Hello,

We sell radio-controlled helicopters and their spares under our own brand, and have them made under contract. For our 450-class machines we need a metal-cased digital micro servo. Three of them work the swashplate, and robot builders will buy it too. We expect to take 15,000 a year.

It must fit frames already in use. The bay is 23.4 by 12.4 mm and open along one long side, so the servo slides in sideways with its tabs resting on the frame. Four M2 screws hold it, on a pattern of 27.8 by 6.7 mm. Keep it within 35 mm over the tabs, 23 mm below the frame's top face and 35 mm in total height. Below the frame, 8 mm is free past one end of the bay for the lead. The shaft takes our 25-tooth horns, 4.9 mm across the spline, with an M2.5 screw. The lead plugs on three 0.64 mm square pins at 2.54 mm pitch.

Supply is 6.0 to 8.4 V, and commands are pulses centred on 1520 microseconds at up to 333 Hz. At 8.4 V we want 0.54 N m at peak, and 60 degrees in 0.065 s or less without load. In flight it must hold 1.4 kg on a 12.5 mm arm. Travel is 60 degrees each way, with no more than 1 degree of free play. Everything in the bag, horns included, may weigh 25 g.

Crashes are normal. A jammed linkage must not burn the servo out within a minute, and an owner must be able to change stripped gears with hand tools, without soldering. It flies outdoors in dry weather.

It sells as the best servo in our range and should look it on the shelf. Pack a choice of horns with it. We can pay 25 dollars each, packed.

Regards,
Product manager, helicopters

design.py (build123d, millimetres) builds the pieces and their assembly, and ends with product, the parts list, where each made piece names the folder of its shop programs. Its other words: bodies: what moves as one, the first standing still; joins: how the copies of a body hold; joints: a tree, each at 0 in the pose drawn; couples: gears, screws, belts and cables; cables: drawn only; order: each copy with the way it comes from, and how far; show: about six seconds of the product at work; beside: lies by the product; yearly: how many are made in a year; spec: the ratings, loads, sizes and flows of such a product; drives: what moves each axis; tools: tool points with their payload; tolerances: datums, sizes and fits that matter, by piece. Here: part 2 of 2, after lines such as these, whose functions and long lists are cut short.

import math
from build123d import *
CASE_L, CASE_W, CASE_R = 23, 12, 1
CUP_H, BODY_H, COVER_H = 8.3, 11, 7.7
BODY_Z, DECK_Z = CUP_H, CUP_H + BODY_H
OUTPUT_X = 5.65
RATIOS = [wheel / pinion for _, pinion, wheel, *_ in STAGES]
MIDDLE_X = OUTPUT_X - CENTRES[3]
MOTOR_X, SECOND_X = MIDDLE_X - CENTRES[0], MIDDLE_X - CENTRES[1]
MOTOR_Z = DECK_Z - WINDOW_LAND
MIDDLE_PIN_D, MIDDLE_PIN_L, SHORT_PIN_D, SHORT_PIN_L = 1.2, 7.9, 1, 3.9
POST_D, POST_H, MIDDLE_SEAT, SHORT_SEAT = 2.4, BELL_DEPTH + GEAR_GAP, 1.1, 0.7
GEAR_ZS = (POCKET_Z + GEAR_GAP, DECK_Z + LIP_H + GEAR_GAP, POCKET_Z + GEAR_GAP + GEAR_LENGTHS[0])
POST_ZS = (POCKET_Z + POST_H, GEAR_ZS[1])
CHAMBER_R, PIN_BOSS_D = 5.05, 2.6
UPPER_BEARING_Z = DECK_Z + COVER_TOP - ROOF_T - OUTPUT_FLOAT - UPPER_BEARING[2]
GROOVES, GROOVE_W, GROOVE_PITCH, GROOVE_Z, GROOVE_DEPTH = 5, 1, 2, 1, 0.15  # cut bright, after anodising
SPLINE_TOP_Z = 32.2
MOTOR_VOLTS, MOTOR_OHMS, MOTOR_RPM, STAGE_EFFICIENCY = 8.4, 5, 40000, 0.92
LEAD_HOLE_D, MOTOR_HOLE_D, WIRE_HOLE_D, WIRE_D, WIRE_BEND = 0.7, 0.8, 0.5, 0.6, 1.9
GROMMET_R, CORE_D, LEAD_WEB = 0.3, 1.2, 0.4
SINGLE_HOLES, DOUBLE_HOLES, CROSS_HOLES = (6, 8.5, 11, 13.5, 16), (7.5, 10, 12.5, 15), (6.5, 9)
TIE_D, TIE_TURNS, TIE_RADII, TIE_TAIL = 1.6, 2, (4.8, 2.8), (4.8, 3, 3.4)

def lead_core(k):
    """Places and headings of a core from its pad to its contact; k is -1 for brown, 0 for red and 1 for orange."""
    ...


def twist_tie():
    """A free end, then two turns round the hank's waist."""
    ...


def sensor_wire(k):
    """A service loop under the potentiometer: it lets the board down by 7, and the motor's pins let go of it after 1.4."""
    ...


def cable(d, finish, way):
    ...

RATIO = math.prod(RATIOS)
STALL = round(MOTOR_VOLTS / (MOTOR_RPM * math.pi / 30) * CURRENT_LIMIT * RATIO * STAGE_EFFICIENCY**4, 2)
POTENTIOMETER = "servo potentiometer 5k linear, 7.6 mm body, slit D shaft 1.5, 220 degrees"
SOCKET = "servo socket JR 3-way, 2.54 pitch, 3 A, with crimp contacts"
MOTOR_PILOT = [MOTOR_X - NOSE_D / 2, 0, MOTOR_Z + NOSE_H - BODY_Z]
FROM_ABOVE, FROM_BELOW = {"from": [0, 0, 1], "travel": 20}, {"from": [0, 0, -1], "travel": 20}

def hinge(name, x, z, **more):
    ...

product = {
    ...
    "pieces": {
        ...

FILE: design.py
        "Potentiometer shaft": {"bought": POTENTIOMETER, "material": "brass", "finish": "brass", "grams": 0.15},
        "Lower bearing inner": {"bought": "ball bearing MR63 3 x 6 x 2", "material": "bearing steel", "finish": "steel", "grams": 0.06},
        "Lower bearing outer": {"bought": "ball bearing MR63 3 x 6 x 2", "material": "bearing steel", "finish": "steel", "grams": 0.14},
        "Upper bearing inner": {"bought": "ball bearing MR95 5 x 9 x 2.5, open, static rating 160 N at least", "material": "bearing steel", "finish": "steel", "grams": 0.17},
        "Upper bearing outer": {"bought": "ball bearing MR95 5 x 9 x 2.5, open, static rating 160 N at least", "material": "bearing steel", "finish": "steel", "grams": 0.33},
        "Middle pin": {"bought": "hardened dowel pin 1.2 g6 x 7.9, ground, length within 0.05, 60 HRC", "material": "hardened steel", "finish": "steel", "grams": 0.07},
        "Short pin": {"bought": "hardened dowel pin 1 g6 x 3.9, ground, length within 0.05, 60 HRC", "material": "hardened steel", "finish": "steel", "grams": 0.025},
        "Shim": {"bought": "shim washer 1.3 x 2 x 0.1, steel", "material": "spring steel", "finish": "steel", "grams": 0.002},
        "Output shim": {"bought": "bearing shim 5 x 5.8 x 0.1, steel", "material": "spring steel", "finish": "steel", "grams": 0.005},
        "Socket housing": {"bought": SOCKET, "material": "PA6", "finish": "black plastic", "grams": 0.27},
        "Socket contact": {"bought": SOCKET, "material": "phosphor bronze, gold flash", "finish": "gold", "grams": 0.06},
    },
    "bodies": {
        "case": ["Middle body-1"],
        "output": ["Output gear-1", "Output shim-1", "Lower bearing inner-1", "Upper bearing inner-1", "Potentiometer shaft-1"],
        "third gear": ["Third gear-1"],
        "second gear": ["Second gear-1"],
        "first gear": ["First gear-1"],
        "rotor": ["Motor rotor-1", "Motor pinion-1"],
    },
    "joins": [
        ["Motor pinion-1", "Motor rotor-1", "glue"],  # retaining compound; the flat carries the torque. With the rotor pushed home, a feeler of 0.05 on the motor's nose sets the height, and stays in until the compound has set
        ["Motor can-1", "Middle body-1", "glue"],
        ["Potentiometer body-1", "Middle body-1", "glue"],
        ["Insulating film-1", "Bottom cup-1", "glue"],  # self-adhesive
        ["Control board-1", "Motor brush cap-1", "solder"],  # on the motor's two pins, drawn flat against the cap
    ],
    "joints": [
        hinge("output", OUTPUT_X, UPPER_BEARING_Z, range=[-60, 60]),  # as commanded; the lug meets the ends of its track just past 90 each way
        hinge("third gear", MIDDLE_X, GEAR_ZS[2]),
        hinge("second gear", SECOND_X, GEAR_ZS[1]),
        hinge("first gear", MIDDLE_X, GEAR_ZS[0]),
        hinge("rotor", MOTOR_X, MOTOR_Z),
    ],
    "couples": [
        {"follows": "third gear", "drive": "output", "ratio": -RATIOS[3], "between": ["Third gear-1", "Output gear-1"]},
        {"follows": "second gear", "drive": "third gear", "ratio": -RATIOS[2], "between": ["Second gear-1", "Third gear-1"]},
        {"follows": "first gear", "drive": "second gear", "ratio": -RATIOS[1], "between": ["First gear-1", "Second gear-1"]},
        {"follows": "rotor", "drive": "first gear", "ratio": -RATIOS[0], "between": ["Motor pinion-1", "First gear-1"]},
    ],
    "drives": [{"joint": "output", "by": ["Motor can-1", "Motor rotor-1"], "rated": round(STALL / 3, 2), "peak": STALL, "speed": round(6 * MOTOR_RPM / RATIO), "brake": False}],
    "tools": [{"on": "Output gear-1", "at": [OUTPUT_X + DOUBLE_HOLES[2], 0, SPLINE_TOP_Z], "payload_kg": 1.4}],
    # Rail VIN: 6 to 8.4 V, 1.6 A at stall and 2 A at most, from the receiver by the socket and the red and brown cores (26 AWG) to J1; it feeds the H-bridge and the regulator.
    # Rail +3V3: 3.3 V, 6 mA, from the regulator U2; it feeds the microcontroller U1 and the potentiometer.
    # Command: pulses of about 1520 us at up to 333 Hz, by the orange core to J1 and a series resistor to U1.
    # Motor: its pins stand in the board at M1. U1 works each of the bridge's four transistors by a pin of its own: it drives, brakes or coasts, with 60 us of dead time between a high side and its low side, since a high side's gate empties slowly through its pull-up.
    # U1 reads the shunt R2 and its own temperature under the brush cap: it holds the current to 1.6 A, also in a reversal, cuts a stall back to 0.55 A after 1 s, or at once above 70 C, and never sets a lower limit.
    # Potentiometer: three wires of 28 AWG in thin PTFE to J3, its wiper to the ADC of U1. All ends are trimmed to 0.6 under the board.
    # There is no holding brake, fuse or stop button: without supply the output is released. The windows aren't sealed, so it has no IP rating.
    "cables": [
        # The three cores are one flat lead, which carries the socket
        *[cable(CORE_D, finish, lead_core(k)) for k, finish in ((-1, "#6e2a22 plastic"), (0, "#c8201a plastic"), (1, "#f08a32 plastic"))],
        *[cable(WIRE_D, finish, sensor_wire(k)) for k, finish in enumerate(("black plastic", "white plastic", "red plastic"))],
        cable(TIE_D, "black plastic", twist_tie()),  # a twist tie of coated wire, not a conductor
    ],
    "order": [
        {"put": ["Middle body-1"]},
        {"put": ["Lower bearing outer-1", "Lower bearing inner-1"], **FROM_ABOVE},
        {"group": "motor", "steps": [{"put": ["Motor can-1", "Motor brush cap-1", "Motor rotor-1"]}, {"put": ["Motor pinion-1"], **FROM_ABOVE}]},
        {"put": ["@motor"], **FROM_BELOW},  # the gluing fixture holds it by its two pins, square to the case
        {"put": ["Middle pin-1", "Short pin-1"], **FROM_ABOVE},
        {"put": ["First gear-1"], **FROM_ABOVE},
        {"put": ["Second gear-1"], **FROM_ABOVE},
        {"put": ["Third gear-1"], **FROM_ABOVE},
        {"put": ["Output gear-1"], **FROM_ABOVE},
        {"put": ["Shim-1", "Shim-2", "Output shim-1"], **FROM_ABOVE},  # then the gears are greased
        {"put": ["Upper bearing outer-1", "Upper bearing inner-1"], **FROM_ABOVE},
        {"put": ["Gear cover-1"], **FROM_ABOVE},
        {"put": ["Potentiometer body-1", "Potentiometer shaft-1"], **FROM_BELOW},  # with its wires on; it centres itself on the output shaft while its glue is wet
        # The board comes with the lead, which is threaded through the grommet. The sensor's wires and the motor's pins pass through it and are soldered from below, in the open
        {"put": ["Control board-1"], "from": [0, 0, -1], "travel": 5},
        {"put": ["Grommet-1"], "from": [0, 0, -1], "travel": 2},
        {"group": "base", "steps": [{"put": ["Bottom cup-1"]}, {"put": ["Insulating film-1"], **FROM_ABOVE}]},
        {"put": ["@base"], **FROM_BELOW},  # no wire is tied to the cup
        {"put": [f"Case screw-{n}" for n in (1, 2, 3, 4)], "from": [0, 0, 1], "travel": 30},
        {"put": ["Socket housing-1", "Socket contact-1", "Socket contact-2", "Socket contact-3"], **FROM_ABOVE},  # it comes crimped on the lead
        {"put": ["Double horn-1", "Single horn-1", "Cross horn-1", "Horn screw-1"], "from": [0, 1, 0], "travel": 30},
    ],
    "beside": ["Single horn-1", "Double horn-1", "Cross horn-1", "Horn screw-1"],
    "show": [{"move": {"output": a}, "seconds": s} for a, s in ((60, 1.2), (-60, 2), (30, 1.2), (-20, 0.9), (0, 0.7))],
    # The middle pin's seat is placed from the motor's pilot hole, which is cut from the other side
    "tolerances": {"Middle body": {"datums": [[0, (CHAMBER_R + CASE_W / 2) / 2, BODY_H], MOTOR_PILOT, [0, -CASE_W / 2, GROOVE_Z / 2]],
                                   "features": [{"at": MOTOR_PILOT, "size": "H7"}, {"at": [MIDDLE_X + MIDDLE_PIN_D / 2, 0, POST_ZS[0] - MIDDLE_SEAT / 2 - BODY_Z], "position": 0.04}]}},
    "spec": {"grams": 21.5, "volts": MOTOR_VOLTS, "mates": [["Output gear-1", "M2.5"]], "loads": [{"joint": "output", "newton_metres": STALL}]},
}
